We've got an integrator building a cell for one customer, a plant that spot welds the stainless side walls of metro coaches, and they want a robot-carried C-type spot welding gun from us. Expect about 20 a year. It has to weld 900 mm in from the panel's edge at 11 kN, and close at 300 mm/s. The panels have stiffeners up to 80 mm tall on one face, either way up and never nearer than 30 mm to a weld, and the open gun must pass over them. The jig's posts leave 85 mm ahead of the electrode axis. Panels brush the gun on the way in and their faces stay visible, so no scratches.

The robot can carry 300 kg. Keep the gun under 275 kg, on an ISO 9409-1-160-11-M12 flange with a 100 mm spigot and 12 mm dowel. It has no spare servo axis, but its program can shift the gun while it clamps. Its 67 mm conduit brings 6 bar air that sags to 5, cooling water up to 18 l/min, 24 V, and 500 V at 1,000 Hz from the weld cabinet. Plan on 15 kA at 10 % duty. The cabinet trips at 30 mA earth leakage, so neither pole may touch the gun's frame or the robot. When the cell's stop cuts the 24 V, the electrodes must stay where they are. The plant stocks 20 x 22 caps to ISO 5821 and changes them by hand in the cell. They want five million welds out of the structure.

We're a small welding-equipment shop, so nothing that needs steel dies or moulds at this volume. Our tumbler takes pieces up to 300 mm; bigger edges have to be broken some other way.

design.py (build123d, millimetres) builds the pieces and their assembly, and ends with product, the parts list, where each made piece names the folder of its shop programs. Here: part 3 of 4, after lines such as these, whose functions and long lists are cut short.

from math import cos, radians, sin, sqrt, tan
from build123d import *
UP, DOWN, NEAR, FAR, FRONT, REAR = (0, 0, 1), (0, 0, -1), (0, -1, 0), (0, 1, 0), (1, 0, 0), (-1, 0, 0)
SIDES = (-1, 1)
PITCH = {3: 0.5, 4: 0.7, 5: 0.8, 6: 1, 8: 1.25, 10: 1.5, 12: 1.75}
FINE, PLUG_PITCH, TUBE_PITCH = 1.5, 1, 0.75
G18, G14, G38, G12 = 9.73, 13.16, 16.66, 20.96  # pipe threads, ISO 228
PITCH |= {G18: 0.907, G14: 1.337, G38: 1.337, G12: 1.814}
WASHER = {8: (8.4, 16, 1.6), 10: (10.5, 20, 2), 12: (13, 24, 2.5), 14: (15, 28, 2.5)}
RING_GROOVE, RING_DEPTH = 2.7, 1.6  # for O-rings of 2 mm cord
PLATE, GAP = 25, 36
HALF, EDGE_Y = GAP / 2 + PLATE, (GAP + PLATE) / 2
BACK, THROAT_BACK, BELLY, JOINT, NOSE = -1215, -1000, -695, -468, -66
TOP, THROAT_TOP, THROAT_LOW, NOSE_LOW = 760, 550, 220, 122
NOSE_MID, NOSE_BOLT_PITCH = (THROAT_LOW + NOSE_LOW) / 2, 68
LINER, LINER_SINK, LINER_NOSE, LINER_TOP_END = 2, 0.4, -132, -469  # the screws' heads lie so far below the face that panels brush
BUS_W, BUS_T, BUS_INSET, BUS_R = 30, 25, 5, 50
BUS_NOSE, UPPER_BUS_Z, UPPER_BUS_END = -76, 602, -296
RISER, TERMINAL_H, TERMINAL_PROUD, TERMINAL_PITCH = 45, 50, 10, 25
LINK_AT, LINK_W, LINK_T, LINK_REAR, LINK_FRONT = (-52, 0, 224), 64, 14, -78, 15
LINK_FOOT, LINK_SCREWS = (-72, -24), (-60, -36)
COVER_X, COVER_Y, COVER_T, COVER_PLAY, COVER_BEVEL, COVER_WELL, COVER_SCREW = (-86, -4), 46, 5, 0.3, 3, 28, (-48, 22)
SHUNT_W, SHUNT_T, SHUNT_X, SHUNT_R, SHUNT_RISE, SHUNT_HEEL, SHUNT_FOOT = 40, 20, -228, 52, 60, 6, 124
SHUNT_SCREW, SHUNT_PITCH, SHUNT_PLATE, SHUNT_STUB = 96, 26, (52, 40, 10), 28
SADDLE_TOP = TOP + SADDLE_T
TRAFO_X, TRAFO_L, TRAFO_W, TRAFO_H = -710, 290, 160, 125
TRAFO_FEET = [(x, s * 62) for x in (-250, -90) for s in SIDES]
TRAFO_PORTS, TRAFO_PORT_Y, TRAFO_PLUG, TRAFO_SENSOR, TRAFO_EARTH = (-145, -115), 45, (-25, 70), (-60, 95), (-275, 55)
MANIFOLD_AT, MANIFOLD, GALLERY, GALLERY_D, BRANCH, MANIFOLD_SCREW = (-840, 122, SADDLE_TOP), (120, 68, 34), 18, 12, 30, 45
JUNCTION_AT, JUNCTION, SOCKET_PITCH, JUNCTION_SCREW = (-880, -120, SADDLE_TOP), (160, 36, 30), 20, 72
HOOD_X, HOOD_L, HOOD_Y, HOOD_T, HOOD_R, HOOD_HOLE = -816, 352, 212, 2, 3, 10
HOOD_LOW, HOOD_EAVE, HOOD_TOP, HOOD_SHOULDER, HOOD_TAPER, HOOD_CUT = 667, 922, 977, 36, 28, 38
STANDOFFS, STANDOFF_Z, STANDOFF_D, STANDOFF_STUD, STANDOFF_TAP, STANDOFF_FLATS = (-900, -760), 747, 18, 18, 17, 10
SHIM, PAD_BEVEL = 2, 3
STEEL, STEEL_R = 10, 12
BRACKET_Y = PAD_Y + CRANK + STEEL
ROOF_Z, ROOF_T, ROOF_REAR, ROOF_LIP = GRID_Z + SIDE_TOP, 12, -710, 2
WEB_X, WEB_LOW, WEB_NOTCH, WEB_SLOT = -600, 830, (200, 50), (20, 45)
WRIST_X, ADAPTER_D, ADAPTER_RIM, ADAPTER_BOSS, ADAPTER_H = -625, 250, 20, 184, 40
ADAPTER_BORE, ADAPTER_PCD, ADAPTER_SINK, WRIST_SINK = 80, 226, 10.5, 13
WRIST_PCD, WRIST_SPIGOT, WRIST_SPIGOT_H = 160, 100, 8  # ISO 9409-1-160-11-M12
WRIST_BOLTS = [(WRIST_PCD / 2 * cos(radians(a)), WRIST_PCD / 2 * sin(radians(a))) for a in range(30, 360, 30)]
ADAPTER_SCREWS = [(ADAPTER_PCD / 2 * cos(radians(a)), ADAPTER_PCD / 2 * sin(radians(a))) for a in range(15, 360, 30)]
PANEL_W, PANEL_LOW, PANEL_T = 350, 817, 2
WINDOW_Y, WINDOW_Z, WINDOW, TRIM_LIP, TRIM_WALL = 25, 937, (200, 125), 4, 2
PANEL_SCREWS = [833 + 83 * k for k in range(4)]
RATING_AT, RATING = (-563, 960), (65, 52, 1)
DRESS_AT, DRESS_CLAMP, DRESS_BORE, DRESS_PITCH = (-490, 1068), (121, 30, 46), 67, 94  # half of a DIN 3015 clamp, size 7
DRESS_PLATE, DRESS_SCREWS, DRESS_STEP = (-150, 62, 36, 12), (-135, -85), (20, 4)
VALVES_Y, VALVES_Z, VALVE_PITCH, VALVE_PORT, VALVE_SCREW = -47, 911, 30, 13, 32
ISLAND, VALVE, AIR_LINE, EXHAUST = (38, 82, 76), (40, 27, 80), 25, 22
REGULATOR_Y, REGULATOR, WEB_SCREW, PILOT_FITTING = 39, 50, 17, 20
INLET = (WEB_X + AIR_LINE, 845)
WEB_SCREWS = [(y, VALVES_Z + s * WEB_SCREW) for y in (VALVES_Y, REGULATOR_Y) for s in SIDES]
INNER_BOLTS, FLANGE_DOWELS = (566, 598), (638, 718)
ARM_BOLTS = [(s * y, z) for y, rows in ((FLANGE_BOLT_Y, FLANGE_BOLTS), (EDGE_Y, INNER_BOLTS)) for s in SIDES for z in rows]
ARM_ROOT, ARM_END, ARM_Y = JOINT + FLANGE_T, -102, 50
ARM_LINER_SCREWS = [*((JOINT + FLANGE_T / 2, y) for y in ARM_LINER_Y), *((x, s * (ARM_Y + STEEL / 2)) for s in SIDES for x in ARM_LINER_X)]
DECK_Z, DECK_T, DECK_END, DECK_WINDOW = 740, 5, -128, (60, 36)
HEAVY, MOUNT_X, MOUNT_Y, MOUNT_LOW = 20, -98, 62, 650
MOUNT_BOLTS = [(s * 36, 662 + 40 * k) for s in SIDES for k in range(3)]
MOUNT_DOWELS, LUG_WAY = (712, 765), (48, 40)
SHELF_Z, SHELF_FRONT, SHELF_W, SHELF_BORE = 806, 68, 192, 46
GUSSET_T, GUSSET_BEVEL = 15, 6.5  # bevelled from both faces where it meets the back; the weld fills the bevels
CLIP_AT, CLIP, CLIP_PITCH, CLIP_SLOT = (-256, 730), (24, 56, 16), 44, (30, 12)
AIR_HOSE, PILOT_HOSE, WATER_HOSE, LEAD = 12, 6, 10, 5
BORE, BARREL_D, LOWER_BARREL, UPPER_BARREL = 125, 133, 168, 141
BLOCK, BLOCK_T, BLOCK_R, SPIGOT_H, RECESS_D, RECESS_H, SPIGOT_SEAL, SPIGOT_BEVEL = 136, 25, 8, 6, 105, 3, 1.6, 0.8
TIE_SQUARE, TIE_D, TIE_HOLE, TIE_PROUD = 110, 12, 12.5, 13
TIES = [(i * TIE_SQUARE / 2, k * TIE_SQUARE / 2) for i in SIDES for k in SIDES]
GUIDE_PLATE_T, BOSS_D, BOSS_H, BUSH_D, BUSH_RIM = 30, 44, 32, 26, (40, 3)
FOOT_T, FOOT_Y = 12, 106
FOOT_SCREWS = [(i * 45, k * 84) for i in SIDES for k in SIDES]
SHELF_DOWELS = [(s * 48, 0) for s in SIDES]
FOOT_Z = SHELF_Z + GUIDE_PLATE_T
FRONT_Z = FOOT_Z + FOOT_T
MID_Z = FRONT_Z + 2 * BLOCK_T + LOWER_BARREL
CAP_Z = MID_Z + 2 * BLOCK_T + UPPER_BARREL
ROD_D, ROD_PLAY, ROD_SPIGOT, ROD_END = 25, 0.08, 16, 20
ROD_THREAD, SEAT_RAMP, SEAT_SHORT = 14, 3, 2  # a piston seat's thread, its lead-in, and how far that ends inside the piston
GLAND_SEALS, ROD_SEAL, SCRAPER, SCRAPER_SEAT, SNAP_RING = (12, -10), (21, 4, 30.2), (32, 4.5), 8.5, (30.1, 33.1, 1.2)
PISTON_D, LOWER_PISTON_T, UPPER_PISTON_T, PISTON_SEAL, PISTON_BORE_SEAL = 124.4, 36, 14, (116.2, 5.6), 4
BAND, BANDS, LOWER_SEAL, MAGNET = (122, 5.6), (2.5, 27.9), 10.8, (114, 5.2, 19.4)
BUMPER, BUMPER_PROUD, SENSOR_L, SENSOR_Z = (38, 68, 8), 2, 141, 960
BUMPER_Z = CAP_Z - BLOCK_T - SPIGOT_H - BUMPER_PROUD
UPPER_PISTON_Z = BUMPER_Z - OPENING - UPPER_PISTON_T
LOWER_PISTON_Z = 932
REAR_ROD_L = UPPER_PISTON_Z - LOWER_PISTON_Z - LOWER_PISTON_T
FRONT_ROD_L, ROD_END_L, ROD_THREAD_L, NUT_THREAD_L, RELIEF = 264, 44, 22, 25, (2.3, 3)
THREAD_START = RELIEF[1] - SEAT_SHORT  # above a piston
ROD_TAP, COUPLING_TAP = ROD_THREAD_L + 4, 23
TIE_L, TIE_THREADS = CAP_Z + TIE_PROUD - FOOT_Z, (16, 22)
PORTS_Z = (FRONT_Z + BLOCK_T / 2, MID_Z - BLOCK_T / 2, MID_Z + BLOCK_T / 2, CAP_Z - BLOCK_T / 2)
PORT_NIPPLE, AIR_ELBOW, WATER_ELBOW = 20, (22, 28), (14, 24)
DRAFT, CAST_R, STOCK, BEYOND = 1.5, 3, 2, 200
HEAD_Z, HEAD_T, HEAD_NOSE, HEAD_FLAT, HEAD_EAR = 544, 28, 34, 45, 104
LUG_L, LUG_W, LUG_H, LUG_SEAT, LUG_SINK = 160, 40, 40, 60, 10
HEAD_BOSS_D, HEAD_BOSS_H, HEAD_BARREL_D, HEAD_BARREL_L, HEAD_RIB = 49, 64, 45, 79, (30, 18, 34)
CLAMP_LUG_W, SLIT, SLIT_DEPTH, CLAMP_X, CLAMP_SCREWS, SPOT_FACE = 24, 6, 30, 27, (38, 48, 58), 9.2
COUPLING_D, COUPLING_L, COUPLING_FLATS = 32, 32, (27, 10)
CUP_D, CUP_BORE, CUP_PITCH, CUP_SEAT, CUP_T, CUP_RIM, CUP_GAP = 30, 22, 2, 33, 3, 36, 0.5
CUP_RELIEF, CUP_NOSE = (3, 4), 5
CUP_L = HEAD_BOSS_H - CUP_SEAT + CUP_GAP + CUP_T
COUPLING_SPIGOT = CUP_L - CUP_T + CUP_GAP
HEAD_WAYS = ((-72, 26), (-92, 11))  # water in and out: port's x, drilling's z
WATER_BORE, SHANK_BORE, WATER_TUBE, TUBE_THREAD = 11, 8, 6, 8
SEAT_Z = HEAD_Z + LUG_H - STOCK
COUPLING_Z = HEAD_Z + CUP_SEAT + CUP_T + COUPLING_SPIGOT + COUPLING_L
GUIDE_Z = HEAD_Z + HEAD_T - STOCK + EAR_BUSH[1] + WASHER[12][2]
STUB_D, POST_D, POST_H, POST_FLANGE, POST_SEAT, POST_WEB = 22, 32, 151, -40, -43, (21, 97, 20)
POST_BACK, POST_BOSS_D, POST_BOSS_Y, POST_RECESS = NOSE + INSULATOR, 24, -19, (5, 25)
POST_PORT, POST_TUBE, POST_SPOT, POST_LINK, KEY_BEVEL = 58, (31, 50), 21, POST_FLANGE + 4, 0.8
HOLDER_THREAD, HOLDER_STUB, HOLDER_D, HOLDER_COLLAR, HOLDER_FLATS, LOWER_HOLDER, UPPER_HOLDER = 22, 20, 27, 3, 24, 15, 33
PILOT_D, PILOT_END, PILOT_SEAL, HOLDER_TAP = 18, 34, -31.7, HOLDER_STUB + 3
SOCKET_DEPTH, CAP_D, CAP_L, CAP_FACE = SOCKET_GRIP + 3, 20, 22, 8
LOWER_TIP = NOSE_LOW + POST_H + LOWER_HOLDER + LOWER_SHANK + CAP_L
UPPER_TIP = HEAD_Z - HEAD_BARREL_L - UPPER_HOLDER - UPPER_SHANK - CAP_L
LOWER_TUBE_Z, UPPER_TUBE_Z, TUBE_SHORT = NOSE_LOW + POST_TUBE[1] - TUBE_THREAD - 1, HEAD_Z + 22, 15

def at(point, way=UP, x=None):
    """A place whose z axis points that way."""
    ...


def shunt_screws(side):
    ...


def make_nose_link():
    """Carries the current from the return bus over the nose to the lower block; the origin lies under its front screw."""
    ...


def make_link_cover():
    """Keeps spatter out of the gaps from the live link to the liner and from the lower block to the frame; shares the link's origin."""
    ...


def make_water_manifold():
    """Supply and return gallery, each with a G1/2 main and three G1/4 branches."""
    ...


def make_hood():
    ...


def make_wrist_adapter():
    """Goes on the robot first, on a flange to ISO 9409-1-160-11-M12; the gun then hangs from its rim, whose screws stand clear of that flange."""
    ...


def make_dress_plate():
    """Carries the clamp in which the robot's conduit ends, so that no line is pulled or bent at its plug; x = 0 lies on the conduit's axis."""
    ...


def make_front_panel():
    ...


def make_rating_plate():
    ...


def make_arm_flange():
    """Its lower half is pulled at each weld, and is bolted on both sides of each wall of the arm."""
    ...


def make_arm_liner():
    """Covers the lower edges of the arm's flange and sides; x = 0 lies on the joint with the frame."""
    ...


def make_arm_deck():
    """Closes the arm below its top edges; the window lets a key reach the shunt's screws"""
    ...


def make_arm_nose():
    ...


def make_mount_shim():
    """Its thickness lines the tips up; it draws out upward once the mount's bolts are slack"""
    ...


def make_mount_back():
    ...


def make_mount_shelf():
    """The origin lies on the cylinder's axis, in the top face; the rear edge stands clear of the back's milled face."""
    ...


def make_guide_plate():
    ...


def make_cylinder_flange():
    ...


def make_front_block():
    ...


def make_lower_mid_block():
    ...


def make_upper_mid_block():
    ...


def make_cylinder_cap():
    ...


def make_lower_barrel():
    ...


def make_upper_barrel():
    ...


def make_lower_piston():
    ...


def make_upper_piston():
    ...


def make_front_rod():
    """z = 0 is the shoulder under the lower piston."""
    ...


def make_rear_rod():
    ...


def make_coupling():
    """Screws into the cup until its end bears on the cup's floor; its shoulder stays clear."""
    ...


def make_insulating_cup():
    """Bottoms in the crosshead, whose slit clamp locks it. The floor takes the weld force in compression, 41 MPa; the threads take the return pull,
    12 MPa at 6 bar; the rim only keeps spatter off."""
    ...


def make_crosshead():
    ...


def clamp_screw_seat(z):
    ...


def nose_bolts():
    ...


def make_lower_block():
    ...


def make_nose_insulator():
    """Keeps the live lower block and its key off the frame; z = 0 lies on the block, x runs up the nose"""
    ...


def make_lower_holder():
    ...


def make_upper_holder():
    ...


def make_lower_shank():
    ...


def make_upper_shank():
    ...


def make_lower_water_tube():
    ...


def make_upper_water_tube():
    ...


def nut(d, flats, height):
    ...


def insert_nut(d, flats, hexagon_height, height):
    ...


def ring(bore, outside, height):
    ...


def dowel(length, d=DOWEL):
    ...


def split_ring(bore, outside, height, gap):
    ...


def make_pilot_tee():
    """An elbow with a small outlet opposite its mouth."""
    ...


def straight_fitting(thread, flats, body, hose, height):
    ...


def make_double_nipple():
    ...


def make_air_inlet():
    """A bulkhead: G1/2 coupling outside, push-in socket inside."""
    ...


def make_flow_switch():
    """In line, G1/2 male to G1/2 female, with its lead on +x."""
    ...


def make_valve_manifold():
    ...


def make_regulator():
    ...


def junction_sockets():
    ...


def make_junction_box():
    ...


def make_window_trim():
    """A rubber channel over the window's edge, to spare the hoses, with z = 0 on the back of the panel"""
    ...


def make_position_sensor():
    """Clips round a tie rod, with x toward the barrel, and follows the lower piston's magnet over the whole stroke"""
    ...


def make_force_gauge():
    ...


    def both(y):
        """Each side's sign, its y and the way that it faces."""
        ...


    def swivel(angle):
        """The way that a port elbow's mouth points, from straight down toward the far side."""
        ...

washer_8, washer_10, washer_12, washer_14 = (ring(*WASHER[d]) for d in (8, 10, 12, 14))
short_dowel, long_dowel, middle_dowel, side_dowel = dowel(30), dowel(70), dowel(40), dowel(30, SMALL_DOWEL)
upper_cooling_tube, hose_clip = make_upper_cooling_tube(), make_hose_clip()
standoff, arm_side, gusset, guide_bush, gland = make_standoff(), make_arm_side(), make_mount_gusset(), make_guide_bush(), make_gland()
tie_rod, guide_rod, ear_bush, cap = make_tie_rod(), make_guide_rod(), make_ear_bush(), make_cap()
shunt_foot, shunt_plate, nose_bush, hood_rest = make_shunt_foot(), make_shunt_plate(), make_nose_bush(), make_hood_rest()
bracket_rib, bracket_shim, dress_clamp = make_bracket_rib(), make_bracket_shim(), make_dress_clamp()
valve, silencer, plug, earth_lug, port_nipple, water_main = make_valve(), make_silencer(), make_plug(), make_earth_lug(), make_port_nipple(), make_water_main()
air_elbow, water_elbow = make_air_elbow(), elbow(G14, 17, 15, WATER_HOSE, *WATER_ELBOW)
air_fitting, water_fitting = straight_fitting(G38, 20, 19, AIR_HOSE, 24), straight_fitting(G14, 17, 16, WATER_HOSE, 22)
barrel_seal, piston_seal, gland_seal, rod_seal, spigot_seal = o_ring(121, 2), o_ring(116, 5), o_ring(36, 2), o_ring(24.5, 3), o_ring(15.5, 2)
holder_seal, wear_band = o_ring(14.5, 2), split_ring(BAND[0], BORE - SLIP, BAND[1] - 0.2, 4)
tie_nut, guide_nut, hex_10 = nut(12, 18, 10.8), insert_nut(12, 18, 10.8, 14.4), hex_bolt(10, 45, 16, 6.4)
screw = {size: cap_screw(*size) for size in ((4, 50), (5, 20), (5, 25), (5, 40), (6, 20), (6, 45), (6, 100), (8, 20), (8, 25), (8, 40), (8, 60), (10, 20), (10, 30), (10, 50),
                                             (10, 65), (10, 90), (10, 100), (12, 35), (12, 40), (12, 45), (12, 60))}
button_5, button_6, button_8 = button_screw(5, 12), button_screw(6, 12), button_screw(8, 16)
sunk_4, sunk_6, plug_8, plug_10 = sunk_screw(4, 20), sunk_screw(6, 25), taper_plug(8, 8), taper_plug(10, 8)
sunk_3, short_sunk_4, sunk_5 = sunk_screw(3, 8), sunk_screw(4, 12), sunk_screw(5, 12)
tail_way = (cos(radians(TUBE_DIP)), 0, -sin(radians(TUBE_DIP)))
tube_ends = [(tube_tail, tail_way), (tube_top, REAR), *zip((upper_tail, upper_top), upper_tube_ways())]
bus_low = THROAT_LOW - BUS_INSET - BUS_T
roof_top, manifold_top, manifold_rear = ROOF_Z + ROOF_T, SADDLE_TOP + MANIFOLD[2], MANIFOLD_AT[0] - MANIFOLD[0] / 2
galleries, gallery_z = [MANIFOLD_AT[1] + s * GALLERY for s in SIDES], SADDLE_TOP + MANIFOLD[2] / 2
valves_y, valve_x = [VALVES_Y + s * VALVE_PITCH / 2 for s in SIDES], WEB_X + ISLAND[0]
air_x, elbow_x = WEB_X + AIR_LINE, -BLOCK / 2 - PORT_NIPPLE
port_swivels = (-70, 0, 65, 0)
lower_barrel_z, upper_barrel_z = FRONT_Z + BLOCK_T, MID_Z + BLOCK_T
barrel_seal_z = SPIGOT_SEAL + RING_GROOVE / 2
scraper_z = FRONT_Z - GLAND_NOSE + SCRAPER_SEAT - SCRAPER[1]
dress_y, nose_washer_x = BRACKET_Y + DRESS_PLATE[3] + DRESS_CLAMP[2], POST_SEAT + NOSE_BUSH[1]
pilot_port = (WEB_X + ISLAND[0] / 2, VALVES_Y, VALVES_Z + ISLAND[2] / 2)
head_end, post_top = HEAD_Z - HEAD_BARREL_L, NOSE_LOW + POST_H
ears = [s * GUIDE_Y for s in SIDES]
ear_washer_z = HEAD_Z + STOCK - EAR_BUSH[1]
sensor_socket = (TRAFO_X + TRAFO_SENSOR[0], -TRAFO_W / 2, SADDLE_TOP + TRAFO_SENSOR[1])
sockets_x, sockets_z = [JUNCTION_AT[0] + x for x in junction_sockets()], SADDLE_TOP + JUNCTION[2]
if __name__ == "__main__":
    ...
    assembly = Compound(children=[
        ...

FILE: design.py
        Pos(WRIST_X, 0, roof_top) * make_wrist_adapter(),  # Wrist adapter-1
        Pos(WRIST_X + WRIST_PCD / 2, 0, ROOF_Z + 2) * dowel(60),  # Wrist dowel-1
        *[Pos(WRIST_X + x, y, roof_top + ADAPTER_RIM - ADAPTER_SINK) * screw[10, 20] for x, y in ADAPTER_SCREWS],  # Adapter screw
        *[at((WRIST_X + x, y, roof_top + WRIST_SINK), DOWN) * screw[12, 45] for x, y in WRIST_BOLTS],  # Wrist bolt
        at((DRESS_AT[0], BRACKET_Y, DRESS_AT[1]), FAR, FRONT) * make_dress_plate(),  # Dress plate-1
        *[at((DRESS_AT[0] + x, BRACKET_Y + DRESS_PLATE[3], DRESS_AT[1]), FAR) * screw[8, 20] for x in DRESS_SCREWS],  # Dress plate screw
        *[at((DRESS_AT[0], dress_y, DRESS_AT[1]), way, FRONT) * dress_clamp for way in (NEAR, FAR)],  # Dress clamp
        *[at((DRESS_AT[0] + s * DRESS_PITCH / 2, dress_y + DRESS_CLAMP[2], DRESS_AT[1]), FAR) * screw[6, 100] for s in SIDES],  # Dress clamp screw
        at((RATING_AT[0], -BRACKET_Y, RATING_AT[1]), NEAR, FRONT) * make_rating_plate(),  # Rating plate-1
        Pos(JOINT, 0, PANEL_LOW) * make_front_panel(),  # Front panel-1
        at((JOINT, WINDOW_Y, WINDOW_Z), FRONT, FAR) * make_window_trim(),  # Window trim-1
        *[at((JOINT + PANEL_T, s * (BRACKET_Y - STEEL / 2), z), FRONT) * button_5 for s in SIDES for z in PANEL_SCREWS],  # Panel screw
        *[at((x, y, STANDOFF_Z), way, FRONT) * standoff for _, y, way in both(HALF) for x in STANDOFFS],  # Standoff
        Pos(HOOD_X, 0, HOOD_LOW) * make_hood(),  # Hood-1
        *[at((sum(STANDOFFS) / 2, s * (HOOD_Y - HOOD_T), STANDOFF_Z + STANDOFF_D / 2), UP, (-s, 0, 0)) * hood_rest for s in SIDES],  # Hood rest
        *[at((x, y, STANDOFF_Z), way) * button_8 for _, y, way in both(HOOD_Y) for x in STANDOFFS],  # Hood screw

        Pos(WEB_X, VALVES_Y, VALVES_Z) * make_valve_manifold(),  # Valve manifold-1
        *[Pos(valve_x, y, VALVES_Z) * valve for y in valves_y],  # Valve
        *[at((valve_x + VALVE[0], y, VALVES_Z + s * VALVE_SCREW), FRONT) * screw[4, 50] for y in valves_y for s in SIDES],  # Valve screw
        *[at((valve_x + VALVE[0], y, VALVES_Z + s * VALVE_PORT), FRONT, FAR) * air_fitting for y in valves_y for s in SIDES],  # Air fitting
        *[at((air_x, VALVES_Y - ISLAND[1] / 2, VALVES_Z + s * EXHAUST), NEAR) * silencer for s in SIDES],  # Silencer
        at((air_x, VALVES_Y + ISLAND[1] / 2, VALVES_Z), FAR) * make_double_nipple(),  # Double nipple-1
        Pos(WEB_X, REGULATOR_Y, VALVES_Z) * make_regulator(),  # Regulator-1
        *[at((WEB_X - STEEL, y, z), REAR) * screw[6, 20] for y, z in WEB_SCREWS],  # Web screw
        at((INLET[0], BRACKET_Y, INLET[1]), FAR) * make_air_inlet(),  # Air inlet-1
        *[at((-BLOCK / 2, 0, z), REAR, FAR) * port_nipple for z in PORTS_Z],  # Port nipple
        *[at((elbow_x, 0, z), REAR, swivel(a)) * air_elbow for z, a in zip(PORTS_Z, port_swivels)],  # Air elbow
        at((air_x, REGULATOR_Y + REGULATOR / 2, VALVES_Z), FAR, DOWN) * make_pilot_tee(),  # Pilot tee-1
        Pos(pilot_port) * straight_fitting(G18, 13, 12, PILOT_HOSE, PILOT_FITTING),  # Pilot fitting-1

        Pos(MANIFOLD_AT) * make_water_manifold(),  # Water manifold-1
        *[Pos(MANIFOLD_AT[0] + s * MANIFOLD_SCREW, MANIFOLD_AT[1], manifold_top) * screw[6, 45] for s in SIDES],  # Manifold screw
        at((manifold_rear, galleries[1], gallery_z), REAR, FAR) * make_flow_switch(),  # Flow switch-1
        *[at((manifold_rear - k * 54, y, gallery_z), REAR) * water_main for k, y in enumerate(galleries)],  # Water main
        *[Pos(MANIFOLD_AT[0], y, manifold_top) * water_fitting for y in galleries],  # Water fitting
        *[at((MANIFOLD_AT[0] + s * BRANCH, y, manifold_top), UP, (s, 0, 0)) * water_elbow for s in SIDES for y in galleries],  # Water elbow
        *[at((TRAFO_X + x, TRAFO_PORT_Y, SADDLE_TOP + TRAFO_H), UP, FAR) * water_elbow for x in TRAFO_PORTS],  # Water elbow
        at((0, 0, NOSE_LOW - 1), DOWN, REAR) * water_elbow,  # Water elbow-7
        at((0, POST_BOSS_Y, NOSE_LOW + POST_PORT), NEAR, DOWN) * water_elbow,  # Water elbow-8
        *[at((x, LUG_W / 2, HEAD_Z + z), FAR, REAR) * water_elbow for x, z in HEAD_WAYS],  # Water elbow
        Pos(JUNCTION_AT) * make_junction_box(),  # Junction box-1
        *[Pos(JUNCTION_AT[0] + s * JUNCTION_SCREW, JUNCTION_AT[1], sockets_z) * screw[5, 40] for s in SIDES],  # Junction screw
        *[Pos(x, JUNCTION_AT[1], sockets_z) * plug for x in sockets_x],  # Plug
        at(sensor_socket, NEAR) * plug,  # Plug-7
        Pos(air_x, REGULATOR_Y, VALVES_Z + 80) * plug,  # Plug-8

        Pos(JOINT, 0, THROAT_TOP) * make_arm_flange(),  # Arm flange-1
        *[Pos(ARM_ROOT, y, THROAT_TOP) * arm_side for y in (-ARM_Y, ARM_Y + STEEL)],  # Arm side
        Pos(ARM_ROOT, 0, DECK_Z) * make_arm_deck(),  # Arm deck-1
        Pos(MOUNT_X - SHIM, 0, MOUNT_LOW) * make_arm_nose(),  # Arm nose-1
        *[at((JOINT - 15, -EDGE_Y, z), FRONT) * short_dowel for z in FLANGE_DOWELS],  # Dowel
        *[at((ARM_ROOT, y, z), FRONT) * screw[12, 40] for y, z in ARM_BOLTS],  # Arm bolt
        Pos(JOINT, 0, THROAT_TOP) * make_arm_liner(),  # Arm liner-1
        *[at((x, y, THROAT_TOP - LINER + LINER_SINK), DOWN) * sunk_3 for x, y in ARM_LINER_SCREWS],  # Arm liner screw
        *[at((CLIP_AT[0], y, CLIP_AT[1]), way, FRONT) * hose_clip for _, y, way in both(ARM_Y + STEEL)],  # Hose clip
        *[at((CLIP_AT[0], y, CLIP_AT[1] + s * CLIP_PITCH / 2), way) * screw[5, 25] for _, y, way in both(ARM_Y + STEEL + CLIP[2]) for s in SIDES],  # Clip screw
        Pos(MOUNT_X, 0, MOUNT_LOW) * make_mount_shim(),  # Mount shim-1
        Pos(MOUNT_X, 0, MOUNT_LOW) * make_mount_back(),  # Mount back-1
        Pos(0, 0, SHELF_Z) * make_mount_shelf(),  # Mount shelf-1
        *[Pos(MOUNT_X + HEAVY, y, SHELF_Z - HEAVY) * gusset for y in (GUSSET_T - MOUNT_Y, MOUNT_Y)],  # Mount gusset
        *[at((MOUNT_X - SHIM - 15, 0, z), FRONT) * short_dowel for z in MOUNT_DOWELS],  # Dowel
        *[at((MOUNT_X + HEAVY, y, z), FRONT) * screw[12, 40] for y, z in MOUNT_BOLTS],  # Mount bolt
        *[Pos(x, y, SHELF_Z - 15) * short_dowel for x, y in SHELF_DOWELS],  # Dowel
        Pos(0, 0, SHELF_Z) * make_guide_plate(),  # Guide plate-1
        *[Pos(0, y, SHELF_Z - BOSS_H) * guide_bush for y in ears],  # Guide bush

        Pos(0, 0, FOOT_Z) * make_cylinder_flange(),  # Cylinder flange-1
        *[Pos(x, y, FRONT_Z) * screw[12, 60] for x, y in FOOT_SCREWS],  # Cylinder screw
        Pos(0, 0, FRONT_Z) * make_front_block(),  # Front block-1
        Pos(0, 0, lower_barrel_z) * make_lower_barrel(),  # Lower barrel-1
        at((0, 0, MID_Z), DOWN, FRONT) * make_lower_mid_block(),  # Lower mid block-1
        Pos(0, 0, MID_Z) * make_upper_mid_block(),  # Upper mid block-1
        Pos(0, 0, upper_barrel_z) * make_upper_barrel(),  # Upper barrel-1
        at((0, 0, CAP_Z), DOWN, FRONT) * make_cylinder_cap(),  # Cylinder cap-1
        *[Pos(x, y, FOOT_Z) * tie_rod for x, y in TIES],  # Tie rod
        *[Pos(x, y, CAP_Z) * tie_nut for x, y in TIES],  # Tie nut
        *[at((0, -BLOCK / 2, PORTS_Z[k]), NEAR) * plug_8 for k in (0, 1, 3)],  # Gauge plug
        *[at((BLOCK / 2, 0, z), FRONT) * plug_8 for z in PORTS_Z],  # Gauge plug
        Pos(0, 0, BUMPER_Z) * ring(*BUMPER),  # Bumper-1
        *[Pos(0, 0, z) * gland for z in (FRONT_Z, MID_Z)],  # Gland
        *[Pos(0, 0, z + GLAND_SEALS[k] + RING_GROOVE / 2) * gland_seal for z, k in ((FRONT_Z, 0), (MID_Z, 0), (MID_Z, 1))],  # Gland seal
        *[Pos(0, 0, z + ROD_SEAL[0] + ROD_SEAL[1] / 2) * rod_seal for z in (FRONT_Z, MID_Z)],  # Rod seal
        Pos(0, 0, scraper_z) * ring(ROD_D, *SCRAPER),  # Scraper-1
        Pos(0, 0, scraper_z - SNAP_RING[2]) * split_ring(*SNAP_RING, 5),  # Snap ring-1
        *[Pos(0, 0, z + end) * barrel_seal for z, length in ((lower_barrel_z, LOWER_BARREL), (upper_barrel_z, UPPER_BARREL)) for end in (barrel_seal_z, length - barrel_seal_z)],  # Barrel seal
        at((*TIES[1], SENSOR_Z), UP, (1, -1, 0)) * make_position_sensor(),  # Position sensor-1

        Pos(0, 0, LOWER_PISTON_Z) * make_front_rod(),  # Front rod-1
        Pos(0, 0, LOWER_PISTON_Z) * make_lower_piston(),  # Lower piston-1
        Pos(0, 0, LOWER_PISTON_Z + LOWER_PISTON_T) * make_rear_rod(),  # Rear rod-1
        Pos(0, 0, UPPER_PISTON_Z) * make_upper_piston(),  # Upper piston-1
        Pos(0, 0, UPPER_PISTON_Z + UPPER_PISTON_T) * washer_14,  # Piston washer-1
        Pos(0, 0, UPPER_PISTON_Z + UPPER_PISTON_T + WASHER[14][2]) * insert_nut(ROD_THREAD, 21, 12.8, 17),  # Piston nut-1
        *[Pos(0, 0, z) * piston_seal for z in (LOWER_PISTON_Z + LOWER_SEAL + PISTON_SEAL[1] / 2, UPPER_PISTON_Z + UPPER_PISTON_T / 2)],  # Piston seal
        *[Pos(0, 0, z + PISTON_BORE_SEAL + RING_GROOVE / 2) * spigot_seal for z in (LOWER_PISTON_Z, UPPER_PISTON_Z)],  # Spigot seal
        *[Pos(0, 0, LOWER_PISTON_Z + z + 0.1) * wear_band for z in BANDS],  # Wear band
        Pos(0, 0, LOWER_PISTON_Z + MAGNET[2] + 0.1) * ring(MAGNET[0], BORE - 2, MAGNET[1] - 0.2),  # Magnet ring-1
        Pos(0, 0, COUPLING_Z) * nut(ROD_END, 30, 18),  # Lock nut-1
        Pos(0, 0, COUPLING_Z) * make_coupling(),  # Coupling-1
        Pos(0, 0, HEAD_Z + CUP_SEAT) * make_insulating_cup(),  # Insulating cup-1
        Pos(0, 0, HEAD_Z) * make_crosshead(),  # Crosshead-1
        *[Pos(0, 0, HEAD_Z) * at(clamp_screw_seat(z), NEAR) * sunk_4 for z in CLAMP_SCREWS],  # Clamp screw
        *[at((HEAD_NOSE, 0, HEAD_Z + z), FRONT) * plug_10 for _, z in HEAD_WAYS],  # Water plug
        *[at((0, y, HEAD_Z + z), way) * ear_bush for z, way in ((HEAD_T - STOCK, UP), (STOCK, DOWN)) for y in ears],  # Ear bush
        *[Pos(0, y, GUIDE_Z) * guide_rod for y in ears],  # Guide rod
        *[at((0, y, z), DOWN) * washer_12 for z in (ear_washer_z, GUIDE_Z) for y in ears],  # Guide washer
        *[at((0, y, ear_washer_z - WASHER[12][2]), DOWN) * guide_nut for y in ears],  # Guide nut
        at((0, 0, UPPER_TUBE_Z), DOWN) * make_upper_water_tube(),  # Upper water tube-1
        at((0, 0, head_end), DOWN) * make_upper_holder(),  # Upper holder-1

        at((0, 0, head_end - UPPER_HOLDER), DOWN) * make_upper_shank(),  # Upper shank-1
        at((0, 0, UPPER_TIP + CAP_L), DOWN) * cap,  # Cap-1
        *[at((SHUNT_X, 0, SEAT_Z), UP, way) * shunt_foot for way in (REAR, FRONT)],  # Shunt foot
        *[Pos(SHUNT_X + s * SHUNT_SCREW, 0, SEAT_Z + z) * shunt_plate for s, z in ((-1, -SHUNT_PLATE[2]), (1, SHUNT_T))],  # Shunt plate
        *[Pos(SHUNT_X + x, 0, UPPER_BUS_Z + BUS_T) * washer_8 for x in shunt_screws(-1)],  # Shunt washer
        *[Pos(SHUNT_X + x, 0, UPPER_BUS_Z + BUS_T + WASHER[8][2]) * screw[8, 60] for x in shunt_screws(-1)],  # Shunt screw
        *[at((SHUNT_X + x, 0, HEAD_Z + LUG_SINK), DOWN) * screw[8, 60] for x in shunt_screws(1)],  # Shunt screw

        Pos(0, 0, NOSE_LOW) * make_lower_block(),  # Lower block-1
        at((POST_BACK, 0, NOSE_MID), REAR, UP) * make_nose_insulator(),  # Nose insulator-1
        *[at((POST_SEAT, y, z), FRONT) * nose_bush for y, z in nose_bolts()],  # Nose bush
        *[at((nose_washer_x, y, z), FRONT) * washer_10 for y, z in nose_bolts()],  # Nose washer
        *[at((nose_washer_x + WASHER[10][2], y, z), FRONT) * screw[10, 50] for y, z in nose_bolts()],  # Nose bolt
        Pos(LINK_AT) * make_nose_link(),  # Nose link-1
        Pos(LINK_AT[0], 0, LINK_AT[2] + LINK_T) * washer_12,  # Link bolt washer-1
        Pos(LINK_AT[0], 0, LINK_AT[2] + LINK_T + WASHER[12][2]) * screw[12, 35],  # Link bolt-1
        *[at((LINK_AT[0] + x, 0, bus_low), DOWN) * washer_8 for x in LINK_SCREWS],  # Link washer
        *[at((LINK_AT[0] + x, 0, bus_low - WASHER[8][2]), DOWN) * screw[8, 40] for x in LINK_SCREWS],  # Link screw
        Pos(LINK_AT) * make_link_cover(),  # Link cover-1
        *[at((LINK_AT[0] + COVER_SCREW[0], s * COVER_SCREW[1], LINK_AT[2] + LINK_T + COVER_T - LINER_SINK)) * short_sunk_4 for s in SIDES],  # Link cover screw
        Pos(0, 0, LOWER_TUBE_Z) * make_lower_water_tube(),  # Lower water tube-1
        Pos(0, 0, post_top) * make_lower_holder(),  # Lower holder-1
        *[Pos(0, 0, z + s * (PILOT_SEAL + RING_GROOVE / 2)) * holder_seal for z, s in ((head_end, -1), (post_top, 1))],  # Holder seal
        Pos(0, 0, post_top + LOWER_HOLDER) * make_lower_shank(),  # Lower shank-1
        Pos(0, 0, LOWER_TIP - CAP_L) * cap,  # Cap-2
        Pos(0, 0, LOWER_TIP) * make_force_gauge(),  # Force gauge-1
    ])

    def made(material, finish, **more):
        return {"material": material, "finish": finish, **more}

    def bought(name, finish=None, **more):
        return {"bought": name, **({"finish": finish} if finish else {}), **more}

    def thread(d, start, way, length, male=False, pitch=None):
        """A thread that runs from start against that way."""
        return {"male": male, "d": d, "pitch": pitch or PITCH[d], "from": list(start), "to": [a - length * b for a, b in zip(start, way)]}

    def pipe_fitting(name, finish, d, grams, stub=8, more=()):
        return bought(name, finish, material="brass", grams=grams, threads=[thread(d, (0, 0, 1.5), UP, stub + 1.5, True), *more])

    def seal(size):
        return bought(f"ORING {size}", "black rubber", material="rubber NBR")

    ALUMINIUM, SOFT_STEEL, WELDED = "aluminium 6061-T6", "mild steel S235", "structural steel S355"
    LAMINATE = "phenolic laminate"
    BLUE, BLACK, YELLOW, BRIGHT, COPPER, BROWN = "#1579bd paint", "#232123 paint", "#f7c61c paint", "#d6d7d9 aluminium", "#a55e4e copper", "#6b4526 plastic"
    DARK, NICKEL = "blackened steel", "nickel"
    TRANSFORMER = "MFDC welding transformer with rectifier, 160 kVA, 500 V 1000 Hz, 12.3 V, with thermostats and current coil"
    spigot_thread = lambda z, length: thread(ROD_THREAD, (0, 0, z + length), UP, length - THREAD_START, True, FINE)
    holder_thread = [thread(HOLDER_THREAD, (0, 0, -RELIEF[1]), UP, HOLDER_STUB - RELIEF[1], True, FINE)]
    tube_thread = lambda z, way, male=False: thread(WATER_TUBE, (0, 0, z), way, TUBE_THREAD, male, TUBE_PITCH)
    stub_thread = lambda d, z, length: thread(d, (0, 0, z - CUP_RELIEF[1]), UP, length - CUP_RELIEF[1] - CUP_NOSE + CUP_RELIEF[0] / 2, True, CUP_PITCH)
    cup_socket = lambda d, z, depth: thread(d, (0, 0, z), UP, depth - 2 * CUP_PITCH, pitch=CUP_PITCH)

    made_pieces = {
        "Near plate": made(ALUMINIUM, BLUE, threads=[thread(10, (x, -PLATE, STANDOFF_Z), NEAR, PLATE) for x in STANDOFFS]),
        "Far plate": made(ALUMINIUM, BLUE, threads=[thread(10, (x, PLATE, STANDOFF_Z), FAR, PLATE) for x in STANDOFFS]),
        "Spacer": made(ALUMINIUM, BRIGHT),
        **{name: made("aluminium 5052-H32", "#b4b4c0 aluminium") for name in ("Liner", "Arm liner", "Near rail", "Far rail")},
        "Bus clamp": made(LAMINATE, BROWN),
        **{name: made("copper", COPPER) for name in ("Return bus", "Upper bus", "Cooling tube", "Upper cooling tube", "Riser", "Nose link")},
        **{name: made("copper", COPPER, threads=[tube_thread(0, DOWN, True)]) for name in ("Lower water tube", "Upper water tube")},
        "Shunt plate": made(SOFT_STEEL, "zinc steel"),
        "Saddle": made(ALUMINIUM, BRIGHT),
        "Water manifold": made("brass C360", "brass"),
        "Hood": made("steel DC01", YELLOW),
        "Hood rest": made("steel DC01", YELLOW),
        "Front panel": made("steel DC01", YELLOW),
        "Standoff": made(ALUMINIUM, BRIGHT, threads=[thread(10, (0, 0, -RELIEF[1]), UP, STANDOFF_STUD - RELIEF[1], True)]),
        "Near pad": made(ALUMINIUM, "#77747a aluminium"),
        "Far pad": made(ALUMINIUM, "#77747a aluminium"),
        "Dress plate": made(SOFT_STEEL, BLACK),
        **{name: made(WELDED, BLACK) for name in ("Near bracket side", "Far bracket side", "Bracket top", "Bracket web", "Bracket rib", "Arm flange",
                                                  "Mount back", "Mount shelf", "Mount gusset")},
        **{name: made(WELDED, BLUE) for name in ("Arm side", "Arm deck", "Arm nose")},
        "Mount shim": made("stainless steel 304", "stainless steel"),
        "Bracket shim": made("aluminium 5052-H32", "#77747a aluminium"),
        "Wrist adapter": made("steel C45", "zinc steel"),
        "Rating plate": made("aluminium 5052-H32", BRIGHT),
        "Hose clip": made("acetal (POM)", "white plastic"),
        **{name: made(ALUMINIUM, BRIGHT) for name in ("Guide plate", "Front block", "Lower mid block", "Upper mid block", "Cylinder cap",
                                                      "Lower barrel", "Upper barrel", "Lower piston", "Upper piston")},
        "Cylinder flange": made(SOFT_STEEL, "zinc steel", threads=[thread(TIE_D, (x, y, FOOT_T), UP, FOOT_T) for x, y in TIES]),
        "Tie rod": made("steel C45", "zinc steel", threads=[thread(TIE_D, (0, 0, 0), DOWN, TIE_THREADS[0], True), thread(TIE_D, (0, 0, TIE_L), UP, TIE_THREADS[1], True)]),
        "Guide bush": made("phosphor bronze", "bronze"),
        "Gland": made("phosphor bronze", "bronze"),
        "Front rod": made("hardened shaft steel", "chrome", threads=[spigot_thread(LOWER_PISTON_T, ROD_THREAD_L),
                                                                     thread(ROD_END, (0, 0, -FRONT_ROD_L - RELIEF[1]), UP, ROD_END_L - RELIEF[1], True, FINE)]),
        "Rear rod": made("hardened shaft steel", "chrome", threads=[spigot_thread(REAR_ROD_L + UPPER_PISTON_T, NUT_THREAD_L),
                                                                    thread(ROD_THREAD, (0, 0, 0), DOWN, ROD_TAP, pitch=FINE)]),
        "Guide rod": made("hardened shaft steel", "chrome"),
        "Coupling": made("steel C45", "zinc steel", threads=[thread(ROD_END, (0, 0, 0), UP, COUPLING_TAP, pitch=FINE), stub_thread(CUP_BORE, -COUPLING_L, COUPLING_SPIGOT)]),
        "Insulating cup": made(LAMINATE, BROWN, threads=[stub_thread(CUP_D, CUP_L - CUP_T, CUP_L - CUP_T), cup_socket(CUP_BORE, CUP_L, CUP_L - CUP_T)]),
        **{name: made(LAMINATE, BROWN) for name in ("Ear bush", "Nose bush", "Nose insulator", "Link cover")},
        "Crosshead": made("phosphor bronze", COPPER, threads=[thread(HOLDER_THREAD, (0, 0, -HEAD_BARREL_L), DOWN, HOLDER_TAP, pitch=FINE), tube_thread(UPPER_TUBE_Z - HEAD_Z, UP),
                                                              cup_socket(CUP_D, HEAD_BOSS_H, HEAD_BOSS_H - CUP_SEAT)]),
        "Lower block": made("phosphor bronze", COPPER, threads=[thread(HOLDER_THREAD, (0, 0, POST_H), UP, HOLDER_TAP, pitch=FINE), tube_thread(LOWER_TUBE_Z - NOSE_LOW, DOWN)]),
        "Lower holder": made("copper", COPPER, threads=holder_thread),
        "Upper holder": made("copper", COPPER, threads=holder_thread),
        "Lower shank": made("copper", COPPER),
        "Upper shank": made("copper", COPPER),
    }
    black_screws = {
        "Frame screw": "ISO4762 M10x65", "Liner screw": "ISO10642 M5x12", "Arm liner screw": "ISO10642 M3x8", "Link cover screw": "ISO10642 M4x12", "Saddle screw": "ISO4762 M8x25", "Transformer screw": "ISO4762 M10x30",
        "Return bus screw": "ISO4017 M10x45", "Upper bus screw": "ISO4762 M10x90", "Rail screw": "ISO10642 M6x25", "Bracket bolt": "ISO4762 M10x100",
        "Tack screw": "ISO4762 M5x20", "Adapter screw": "ISO4762 M10x20", "Panel screw": "ISO7380 M5x12", "Hood screw": "ISO7380 M8x16",
        "Valve screw": "ISO4762 M4x50", "Web screw": "ISO4762 M6x20", "Manifold screw": "ISO4762 M6x45", "Junction screw": "ISO4762 M5x40",
        "Arm bolt": "ISO4762 M12x40", "Clip screw": "ISO4762 M5x25", "Mount bolt": "ISO4762 M12x40", "Cylinder screw": "ISO4762 M12x60",
        "Clamp screw": "ISO10642 M4x20", "Shunt screw": "ISO4762 M8x60", "Nose bolt": "ISO4762 M10x50", "Lock nut": "ISO4032 M20x1.5",
        "Link bolt": "ISO4762 M12x35", "Link screw": "ISO4762 M8x40", "Dress plate screw": "ISO4762 M8x20", "Dress clamp screw": "ISO4762 M6x100",
        "Bracket dowel": "ISO2338 8x30",
    }
    bright_parts = {
        "Frame dowel": "ISO2338 12x70", "Pad dowel": "ISO2338 12x40", "Dowel": "ISO2338 12x30", "Wrist dowel": "ISO2338 12x60", "Earth screw": "ISO7380 M6x12",
        "Terminal washer": "ISO7089 M10", "Shunt washer": "ISO7089 M8", "Nose washer": "ISO7089 M10", "Link washer": "ISO7089 M8", "Guide washer": "ISO7089 M12",
        "Link bolt washer": "ISO7089 M12", "Piston washer": "ISO7089 M14",
        "Tie nut": "ISO4032 M12", "Guide nut": "ISO7040 M12", "Piston nut": "ISO10511 M14x1.5",
    }
    units = {
        "Wrist bolt": bought("ISO4762 M12x45", DARK, hosted=True),
        **{name: bought(f"taper plug DIN 906 M{d} x 1", finish, material=material, grams=grams, threads=[thread(d, (0, 0, 0), UP, 8, True, PLUG_PITCH)])
           for name, d, grams, finish, material in (("Gauge plug", 8, 3, DARK, "steel"), ("Water plug", 10, 4, "brass", "brass"))},
        "Bumper": bought("polyurethane buffer ring 68 x 38 x 8, 90 Shore A", "#d9b24a rubber", material="TPU", grams=24),
        "Dress clamp": bought("half of a conduit clamp DIN 3015, size 7, 67 bore", "#55565a plastic", material="PP", grams=70),
        "Barrel seal": seal("121x2"), "Piston seal": seal("116x5"), "Gland seal": seal("36x2"), "Rod seal": seal("24.5x3"), "Spigot seal": seal("15.5x2"),
        "Holder seal": seal("14.5x2"),
        "Window trim": bought("rubber edge trim, U 6 x 6 for 2 mm sheet", "black rubber", material="rubber EPDM", grams=21),
        "Wear band": bought("split PTFE guide band 125 x 122 x 5.4", "brown plastic", material="PTFE", grams=7, flexible=True),
        "Magnet ring": bought("rubber magnet strip 5 x 4.5 for a 125 piston", "black rubber", material="rubber", grams=30),
        "Scraper": bought("brass rod scraper 25 x 32 x 4.5", "brass", material="brass", grams=10),
        "Snap ring": bought("lugless bore snap ring SB 32, 1.5 x 1.2", DARK, material="spring steel", grams=1.4, flexible=True),
        "Cap": bought("electrode cap ISO 5821 20 x 22, CuCrZr", "copper", material="copper", grams=40),
        "Shunt foot": bought("laminated shunt of 0.1 mm copper foils, 40 x 20, 17 kA", "copper", material="copper"),
        "Transformer": bought(TRANSFORMER, "#6a3a2c paint", grams=30500, threads=[
            *(thread(10, (x, y, 0), DOWN, 20) for x, y in TRAFO_FEET), *(thread(G14, (x, TRAFO_PORT_Y, TRAFO_H), UP, 12) for x in TRAFO_PORTS),
            thread(12, (TRAFO_SENSOR[0], -TRAFO_W / 2, TRAFO_SENSOR[1]), NEAR, 14, pitch=1), thread(6, (TRAFO_EARTH[0], -TRAFO_W / 2, TRAFO_EARTH[1]), NEAR, 14)]),
        "Transformer terminal": bought(TRANSFORMER, "copper", material="copper", grams=650, threads=[thread(10, (s * TERMINAL_PITCH / 2, 0, 0), UP, 24) for s in SIDES]),
        "Earth lug": bought("ring terminal M6 for 16 mm2", "tin", material="copper", grams=10),
        "Valve manifold": bought("two-station valve manifold G3/8 with external pilot port G1/8", "aluminium", material="aluminium", grams=520, threads=[
            thread(G18, (ISLAND[0] / 2, 0, ISLAND[2] / 2), UP, 10),
            thread(G38, (AIR_LINE, ISLAND[1] / 2, 0), FAR, 12), *(thread(G14, (AIR_LINE, -ISLAND[1] / 2, s * EXHAUST), NEAR, 11) for s in SIDES),
            *(thread(4, (ISLAND[0], s * VALVE_PITCH / 2, k * VALVE_SCREW), FRONT, 12) for s in SIDES for k in SIDES), *(thread(6, (0, 0, s * WEB_SCREW), REAR, 13) for s in SIDES)]),
        "Valve": bought("5/3 solenoid valve G3/8, closed centre, external pilot, 24 V 3 W, with plug", "light grey paint", material="aluminium", grams=380,
                        threads=[thread(G38, (VALVE[0], 0, s * VALVE_PORT), FRONT, 12) for s in SIDES]),
        "Regulator": bought("proportional pressure regulator G3/8, 0 to 9 bar, 24 V 3 W", "light grey paint", material="aluminium", grams=400, threads=[
            *(thread(G38, (AIR_LINE, s * REGULATOR / 2, 0), (0, s, 0), 12) for s in SIDES), *(thread(6, (0, 0, s * WEB_SCREW), REAR, 13) for s in SIDES),
            thread(12, (AIR_LINE, 0, 80), UP, 12, pitch=1)]),
        "Silencer": pipe_fitting("sintered silencer R1/4", "bronze", G14, 18),
        "Air fitting": pipe_fitting("straight push-in fitting R3/8 x 12", NICKEL, G38, 25),
        "Air elbow": pipe_fitting("swivel push-in elbow R3/8 x 12 with meter-out flow control", NICKEL, G38, 70),
        "Pilot tee": pipe_fitting("swivel push-in branch tee R3/8 x 12, one end reduced to 6", NICKEL, G38, 62),
        "Pilot fitting": pipe_fitting("straight push-in fitting R1/8 x 6", NICKEL, G18, 9),
        "Port nipple": pipe_fitting("extension nipple R3/8 x 20", "brass", G38, 38, 9, [thread(G38, (0, 0, PORT_NIPPLE), UP, 11)]),
        "Double nipple": bought("hexagon double nipple R3/8", "brass", material="brass", grams=45, threads=[thread(G38, (0, 0, 6), UP, 14, True), thread(G38, (0, 0, 28), UP, 14, True)]),
        "Air inlet": bought("bulkhead air coupling G1/2 with push-in socket 12", NICKEL, material="brass", grams=130, threads=[thread(G12, (0, 0, 0), UP, 12, True)]),
        "Water fitting": pipe_fitting("straight push-in fitting R1/4 x 10", NICKEL, G14, 20),
        "Water elbow": pipe_fitting("swivel push-in elbow R1/4 x 10", NICKEL, G14, 35),
        "Water main": pipe_fitting("water coupling nipple R1/2", "brass", G12, 95, 11),
        "Flow switch": pipe_fitting("in-line water flow switch G1/2, 15 l/min, 24 V", "brass", G12, 270, 11, [thread(G12, (0, 0, 54), UP, 14)]),
        "Tube union": bought("push-in reducing union 8 to 10 for water, with gripping collets", "black plastic", material="PBT-GF30", grams=11),
        "Junction box": bought("six-port M12 junction box with M23 socket, 24 V 4 A", "dark grey plastic", material="PBT-GF30", grams=260,
                               threads=[thread(12, (x, 0, JUNCTION[2]), UP, 12, pitch=1) for x in junction_sockets()]),
        "Plug": bought("keyed M12 plug, moulded on its lead", "black plastic", material="TPU", grams=15, threads=[thread(12, (0, 0, 0), UP, 8, True, 1)]),
        "Position sensor": bought("magnetic position sensor, 125 mm, 24 V, 0 to 10 V, with tie-rod clip", "black plastic", material="PA6", grams=40),
        "Force gauge": bought("electrode force gauge, 15 kN", "#d9d5c5 plastic", grams=150, prop=True),
    }

    def each(name, *numbers):
        return [f"{name}-{n}" for n in numbers]

    def upto(name, last, first=1):
        return each(name, *range(first, last + 1))

    def put(copies, way=None, travel=None, **more):
        return {"put": [copies] if isinstance(copies, str) else copies, **({"from": list(way), "travel": travel} if way else {}), **more}

    def stretched(*copies):
        """Outer seals and split rings are stretched into their grooves; inner seals, the snap ring and the trim are folded or pinched into theirs"""
        return put(list(copies), in_place="opened")

    def group(name, *steps):
        return {"group": name, "steps": list(steps)}

    def gland_group(name, n, *steps):
        return group(name, put(f"Gland-{n}"), stretched(f"Rod seal-{n}"), *steps)

    def block_group(name, block, n):
        return group(name, put(block), stretched(f"Barrel seal-{n}"))

    order = [
        put("Near plate-1"), put(upto("Frame dowel", 2), FAR, 30), put(upto("Spacer", 10), FAR, 60), put(upto("Bus clamp", 5), FAR, 40),
        group("return bus", put("Return bus-1"), put("Cooling tube-1", NEAR, 30), put("Cooling tube-2", FAR, 30),
              put(each("Tube union", 1, 2), tail_way, 30), put(each("Tube union", 3, 4), REAR, 30)),
        put("@return bus", FAR, 60), put(upto("Bus clamp", 11, 7), FAR, 40), put("Far plate-1", FAR, 40), put(upto("Frame screw", 13), FAR, 80),
        put("Liner-1", NEAR, 100), put(upto("Liner screw", 10), UP, 20), put(upto("Liner screw", 18, 11), DOWN, 20),
        put("Saddle-1", UP, 30), put(upto("Saddle screw", 6), UP, 40),
        put(["Transformer-1", *upto("Transformer terminal", 2)], UP, 150), put(upto("Transformer screw", 4), DOWN, 40),
        put(each("Terminal washer", 1, 2), FRONT, 10), put(upto("Return bus screw", 2), FRONT, 50),
        group("upper bus", put("Upper bus-1"), put("Upper cooling tube-1", NEAR, 30), put("Upper cooling tube-2", FAR, 30), put("Tube union-5", tube_ends[2][1], 30),
              put(each("Tube union", 7, 8), tube_ends[3][1], 30), put("Bus clamp-6", NEAR, 30), put("Bus clamp-12", FAR, 30)),
        put("@upper bus", UP, 300), put("Riser-1", UP, 60), put(each("Terminal washer", 3, 4), FRONT, 10), put(upto("Upper bus screw", 2), FRONT, 100),
        put("Spacer-11", UP, 70), put(each("Frame screw", 14, 15), FAR, 80),
        put(upto("Earth lug", 2), NEAR, 10), put(upto("Earth screw", 2), NEAR, 20),

        put(each("Pad dowel", 1, 2), NEAR, 30), put(each("Pad dowel", 3, 4), FAR, 30), put("Near pad-1", NEAR, 40), put("Far pad-1", FAR, 40),
        put(["Near rail-1", "Far rail-1"], DOWN, 30), put(upto("Rail screw", 4), DOWN, 30),
        group("bracket", put("Bracket top-1"), put(upto("Bracket rib", 2), DOWN, 30), put("Bracket web-1", DOWN, 30), put("Near bracket side-1", NEAR, 80), put("Far bracket side-1", FAR, 80),
              group("valves", put("Valve manifold-1"), put(upto("Valve", 2), FRONT, 20), put(upto("Valve screw", 4), FRONT, 60), put(upto("Air fitting", 4), FRONT, 20),
                    put(upto("Silencer", 2), NEAR, 20), put("Pilot fitting-1", UP, 20), put("Double nipple-1", FAR, 20), put("Regulator-1", FAR, 20), put("Pilot tee-1", FAR, 20),
                    put("Plug-8", UP, 20)),
              put("@valves", FRONT, 150), put(upto("Web screw", 4), REAR, 30), put("Air inlet-1", FAR, 40), put("Rating plate-1", NEAR, 10)),
        put("@bracket", UP, 320), put(upto("Bracket shim", 2), FRONT, 210), put(upto("Bracket dowel", 2), NEAR, 40), put(each("Bracket dowel", 3, 4), FAR, 40),
        put(upto("Tack screw", 2), NEAR, 30), put(each("Tack screw", 3, 4), FAR, 30), put(upto("Bracket bolt", 16), NEAR, 110), put(upto("Bracket bolt", 32, 17), FAR, 110),

        group("arm", put("Arm flange-1"), put("Arm deck-1", FRONT, 30), put("Arm nose-1", FRONT, 30), put("Arm side-1", NEAR, 30), put("Arm side-2", FAR, 30)),
        # The arm is held to the far side until its window has passed the upper cooling tubes' ends; the far one's union then goes on from below.
        put(each("Dowel", 1, 2), FRONT, 30), put("@arm", path=[[30, 0, 0], [0, 4, 0], [170, 0, 0]]), put(upto("Arm bolt", 12), FRONT, 45),
        put("Tube union-6", path=[[45 * v for v in tube_ends[2][1]], [100, 0, 0], [0, 0, -150]]),
        put("Arm liner-1", DOWN, 30), put(upto("Arm liner screw", 11), DOWN, 20),
        group("mount", put("Mount shelf-1"), put("Mount back-1", DOWN, 30), put("Mount gusset-1", NEAR, 30), put("Mount gusset-2", FAR, 30)),
        put(each("Dowel", 3, 4), FRONT, 30), put("@mount", FRONT, 40), put("Mount shim-1", UP, 160), put(upto("Mount bolt", 6), FRONT, 50), put(each("Dowel", 5, 6), UP, 30),
        group("guide", put("Guide plate-1"), put(upto("Guide bush", 2), DOWN, 70)), put("@guide", UP, 70),

        group("cylinder", put("Cylinder flange-1"),
              gland_group("front gland", 1, stretched("Gland seal-1"), put("Scraper-1", DOWN, 15), stretched("Snap ring-1")), put("@front gland", UP, 30),
              block_group("front block", "Front block-1", 1), put("@front block", UP, 40), put(upto("Tie rod", 4), UP, 50),
              group("lower piston", put("Lower piston-1"), stretched("Spigot seal-1"), stretched("Piston seal-1", "Magnet ring-1", *upto("Wear band", 2)),
                    put("Front rod-1", DOWN, 80), put("Rear rod-1", UP, 30)),
              put("@lower piston", UP, 660), put("Lower barrel-1", UP, 400), put("Position sensor-1", UP, 340),
              block_group("lower mid block", "Lower mid block-1", 2), put("@lower mid block", UP, 240),
              gland_group("mid gland", 2, stretched(*each("Gland seal", 2, 3))), put("@mid gland", UP, 230),
              block_group("upper mid block", "Upper mid block-1", 3), put("@upper mid block", UP, 210),
              group("upper piston", put("Upper piston-1"), stretched("Spigot seal-2", "Piston seal-2")), put("@upper piston", UP, 130),
              put("Piston washer-1", UP, 110), put("Piston nut-1", UP, 110), put("Upper barrel-1", UP, 180),
              group("cap", put("Cylinder cap-1"), stretched("Barrel seal-4"), put("Bumper-1", DOWN, 15)), put("@cap", UP, 60), put(upto("Tie nut", 4), UP, 20),
              put(upto("Gauge plug", 3), NEAR, 15), put(upto("Gauge plug", 7, 4), FRONT, 15), put(upto("Port nipple", 4), REAR, 20), put(upto("Air elbow", 4), REAR, 20)),
        put("@cylinder", UP, 240), put(upto("Cylinder screw", 4), UP, 70),

        put("Lock nut-1", DOWN, 50),
        put("Shunt plate-2", DOWN, 80), put(upto("Shunt foot", 2), DOWN, 160), put("Shunt plate-1", DOWN, 60),
        put(upto("Shunt washer", 2), UP, 130), put(each("Shunt screw", 1, 2), UP, 180),
        group("coupling", put("Coupling-1"), put("Insulating cup-1", DOWN, 35)),
        group("crosshead", put("Crosshead-1"), put("@coupling", UP, 40), put(upto("Clamp screw", 3), NEAR, 30),
              put(upto("Water plug", 2), FRONT, 15), put("Water elbow-10", FAR, 15), put("Water elbow-9", FAR, 30),
              put(each("Ear bush", 1, 2), UP, 20), put(each("Ear bush", 3, 4), DOWN, 20), put("Upper water tube-1", DOWN, 110),
              group("upper holder", put("Upper holder-1"), stretched("Holder seal-1")), put("@upper holder", DOWN, 110), put("Upper shank-1", DOWN, 60), put("Cap-1", DOWN, 20)),
        put("@crosshead", DOWN, 70), put(each("Shunt screw", 3, 4), DOWN, 80),  # the rod is turned into the coupling by its flats
        put(each("Guide washer", 3, 4), UP, 10), put(upto("Guide rod", 2), UP, 330), put(upto("Guide washer", 2), DOWN, 20), put(upto("Guide nut", 2), DOWN, 20),
        group("lower electrode", put("Lower block-1"), put("Water elbow-7", DOWN, 15), put("Water elbow-8", NEAR, 15), put("Lower water tube-1", UP, 130),
              group("lower holder", put("Lower holder-1"), stretched("Holder seal-2")), put("@lower holder", UP, 110), put("Lower shank-1", UP, 80), put("Cap-2", UP, 20)),
        put("Nose insulator-1", FRONT, 20), put("@lower electrode", FRONT, 60), put(upto("Nose bush", 4), FRONT, 30), put(upto("Nose washer", 4), FRONT, 10), put(upto("Nose bolt", 4), FRONT, 70),
        put("Nose link-1", UP, 30), put("Link bolt washer-1", UP, 10), put("Link bolt-1", UP, 40), put(upto("Link washer", 2), DOWN, 90), put(upto("Link screw", 2), DOWN, 110),
        put("Link cover-1", UP, 40), put(upto("Link cover screw", 2), UP, 20),

        group("water manifold", put("Water manifold-1"), put("Flow switch-1", REAR, 20), put(upto("Water main", 2), REAR, 20),
              put(upto("Water fitting", 2), UP, 20), put(upto("Water elbow", 4), UP, 20)),
        put("@water manifold", UP, 40), put(upto("Manifold screw", 2), UP, 60), put(each("Water elbow", 5, 6), UP, 20),
        put("Junction box-1", UP, 30), put(upto("Junction screw", 2), UP, 50), put(upto("Plug", 6), UP, 20), put("Plug-7", NEAR, 20),
        put("Hose clip-1", NEAR, 20), put(each("Clip screw", 1, 2), NEAR, 30), put("Hose clip-2", FAR, 20), put(each("Clip screw", 3, 4), FAR, 30),
        group("panel", put("Front panel-1"), stretched("Window trim-1")), put("@panel", FRONT, 30), put(upto("Panel screw", 8), FRONT, 20),
        put(each("Standoff", 1, 2), NEAR, 30), put(each("Standoff", 3, 4), FAR, 30),
        group("hood", put("Hood-1"), put(upto("Hood rest", 2), DOWN, 120)), put("@hood", REAR, 480), put(each("Hood screw", 1, 2), NEAR, 20), put(each("Hood screw", 3, 4), FAR, 20),
        put("Dress plate-1", FAR, 20), put(upto("Dress plate screw", 2), FAR, 30), put("Dress clamp-1", FAR, 20), put("Dress clamp-2", FAR, 20), put(upto("Dress clamp screw", 2), FAR, 110),

        # The adapter is bolted to the robot by itself; the finished gun meets its spigot and dowel, and is screwed to its rim from above.
        group("adapter", put("Wrist adapter-1"), put("Wrist dowel-1", UP, 60), put(upto("Wrist bolt", 11), DOWN, 60)),
        put("@adapter", UP, 30), put(upto("Adapter screw", 12), UP, 40), put("Force gauge-1", NEAR, 40),
    ]

    ram = ["Front rod-1", "Lower piston-1", "Rear rod-1", "Upper piston-1", "Piston washer-1", "Piston nut-1", *upto("Piston seal", 2), *upto("Spigot seal", 2),
           *upto("Wear band", 2), "Magnet ring-1", "Lock nut-1", "Coupling-1", "Insulating cup-1", "Crosshead-1", *upto("Clamp screw", 3), *upto("Water plug", 2),
           *upto("Ear bush", 4), *upto("Guide rod", 2), *upto("Guide washer", 4), *upto("Guide nut", 2), "Upper water tube-1", "Upper holder-1", "Holder seal-1",
           "Upper shank-1", "Cap-1", "Shunt foot-2", "Shunt plate-2", *each("Shunt screw", 3, 4), *each("Water elbow", 9, 10)]

    # Screws, studs, tie nuts and the joint of the two piston rods go in with medium thread-locker, pipe threads and plugs with sealant; the holders go in dry.
    # Bracket, front arm and mount are MAG fillet weldments, stress relieved before their seats are milled; the hood's rests are spot welded;
    # the gussets meet the mount's back in double-bevel butt welds of full penetration, dressed flush at the sides, with a fillet round the lower end whose toes are ground;
    # the cooling tubes are soldered along the buses, which then get an insulating varnish. The bracket's dowel holes are reamed with the pads'.
    welds = [*((side, other) for side in ("Near bracket side-1", "Far bracket side-1") for other in ("Bracket top-1", "Bracket web-1", *upto("Bracket rib", 2))),
             *((other, "Bracket top-1") for other in ("Bracket web-1", *upto("Bracket rib", 2))), *((rest, "Hood-1") for rest in upto("Hood rest", 2)),
             *((side, other) for side in upto("Arm side", 2) for other in ("Arm flange-1", "Arm nose-1", "Arm deck-1")), ("Mount back-1", "Mount shelf-1"),
             *((gusset, other) for gusset in upto("Mount gusset", 2) for other in ("Mount back-1", "Mount shelf-1"))]
    presses = [*((pin, "Near plate-1") for pin in (*upto("Frame dowel", 2), *each("Pad dowel", 1, 2), *each("Dowel", 1, 2))),
               *((pin, "Far plate-1") for pin in each("Pad dowel", 3, 4)), *((pin, "Arm nose-1") for pin in each("Dowel", 3, 4)),
               *((pin, "Mount shelf-1") for pin in each("Dowel", 5, 6)), ("Wrist dowel-1", "Wrist adapter-1"), *((bush, "Guide plate-1") for bush in upto("Guide bush", 2)),
               *((pin, "Near pad-1") for pin in each("Bracket dowel", 1, 2)), *((pin, "Far pad-1") for pin in each("Bracket dowel", 3, 4)),
               # shanks and caps sit on self-holding tapers, which the tip force seats and a wrench frees
               ("Upper shank-1", "Upper holder-1"), ("Lower shank-1", "Lower holder-1"), ("Upper shank-1", "Cap-1"), ("Lower shank-1", "Cap-2")]
    joins = [*([a, b, "weld"] for a, b in welds), *([a, b, "press"] for a, b in presses),
             *([tube, bus, "solder"] for name, bus in (("Cooling tube", "Return bus-1"), ("Upper cooling tube", "Upper bus-1")) for tube in upto(name, 2)),
             # the unions are pushed onto the tubes, which their collets grip all round
             *([f"Tube union-{first + n}", f"{name}-{1 + n % 2}", "press"] for name, first in (("Cooling tube", 1), ("Upper cooling tube", 5)) for n in range(4)),
             ["Crosshead-1", "Insulating cup-1", "clamp"], ["Position sensor-1", "Tie rod-2", "clamp"], ["Bumper-1", "Cylinder cap-1", "glue"],
             ["Rating plate-1", "Near bracket side-1", "glue"]]

    def line(d, finish, *points):
        """A hose or lead through points of (place, direction), on the frame unless a third item names another body."""
        return {"d": d, "finish": finish, "through": [[p[2] if len(p) > 2 else "frame", list(p[0]), list(p[1])] for p in points]}

    def port_mouth(k):
        way = swivel(port_swivels[k])
        return (elbow_x - AIR_ELBOW[0], AIR_ELBOW[1] * way[1], PORTS_Z[k] + AIR_ELBOW[1] * way[2]), [-v for v in way]

    def valve_mouth(k, s):
        return (valve_x + VALVE[0] + 24, valves_y[k], VALVES_Z + s * VALVE_PORT), FRONT

    def branch(s, k):
        """The mouth of a rear (-1) or front (1) elbow on the water manifold."""
        return (MANIFOLD_AT[0] + s * (BRANCH + WATER_ELBOW[1]), galleries[k], manifold_top + WATER_ELBOW[0]), (s, 0, 0)

    def socket_top(k):
        return (sockets_x[k], JUNCTION_AT[1], sockets_z + 38), UP
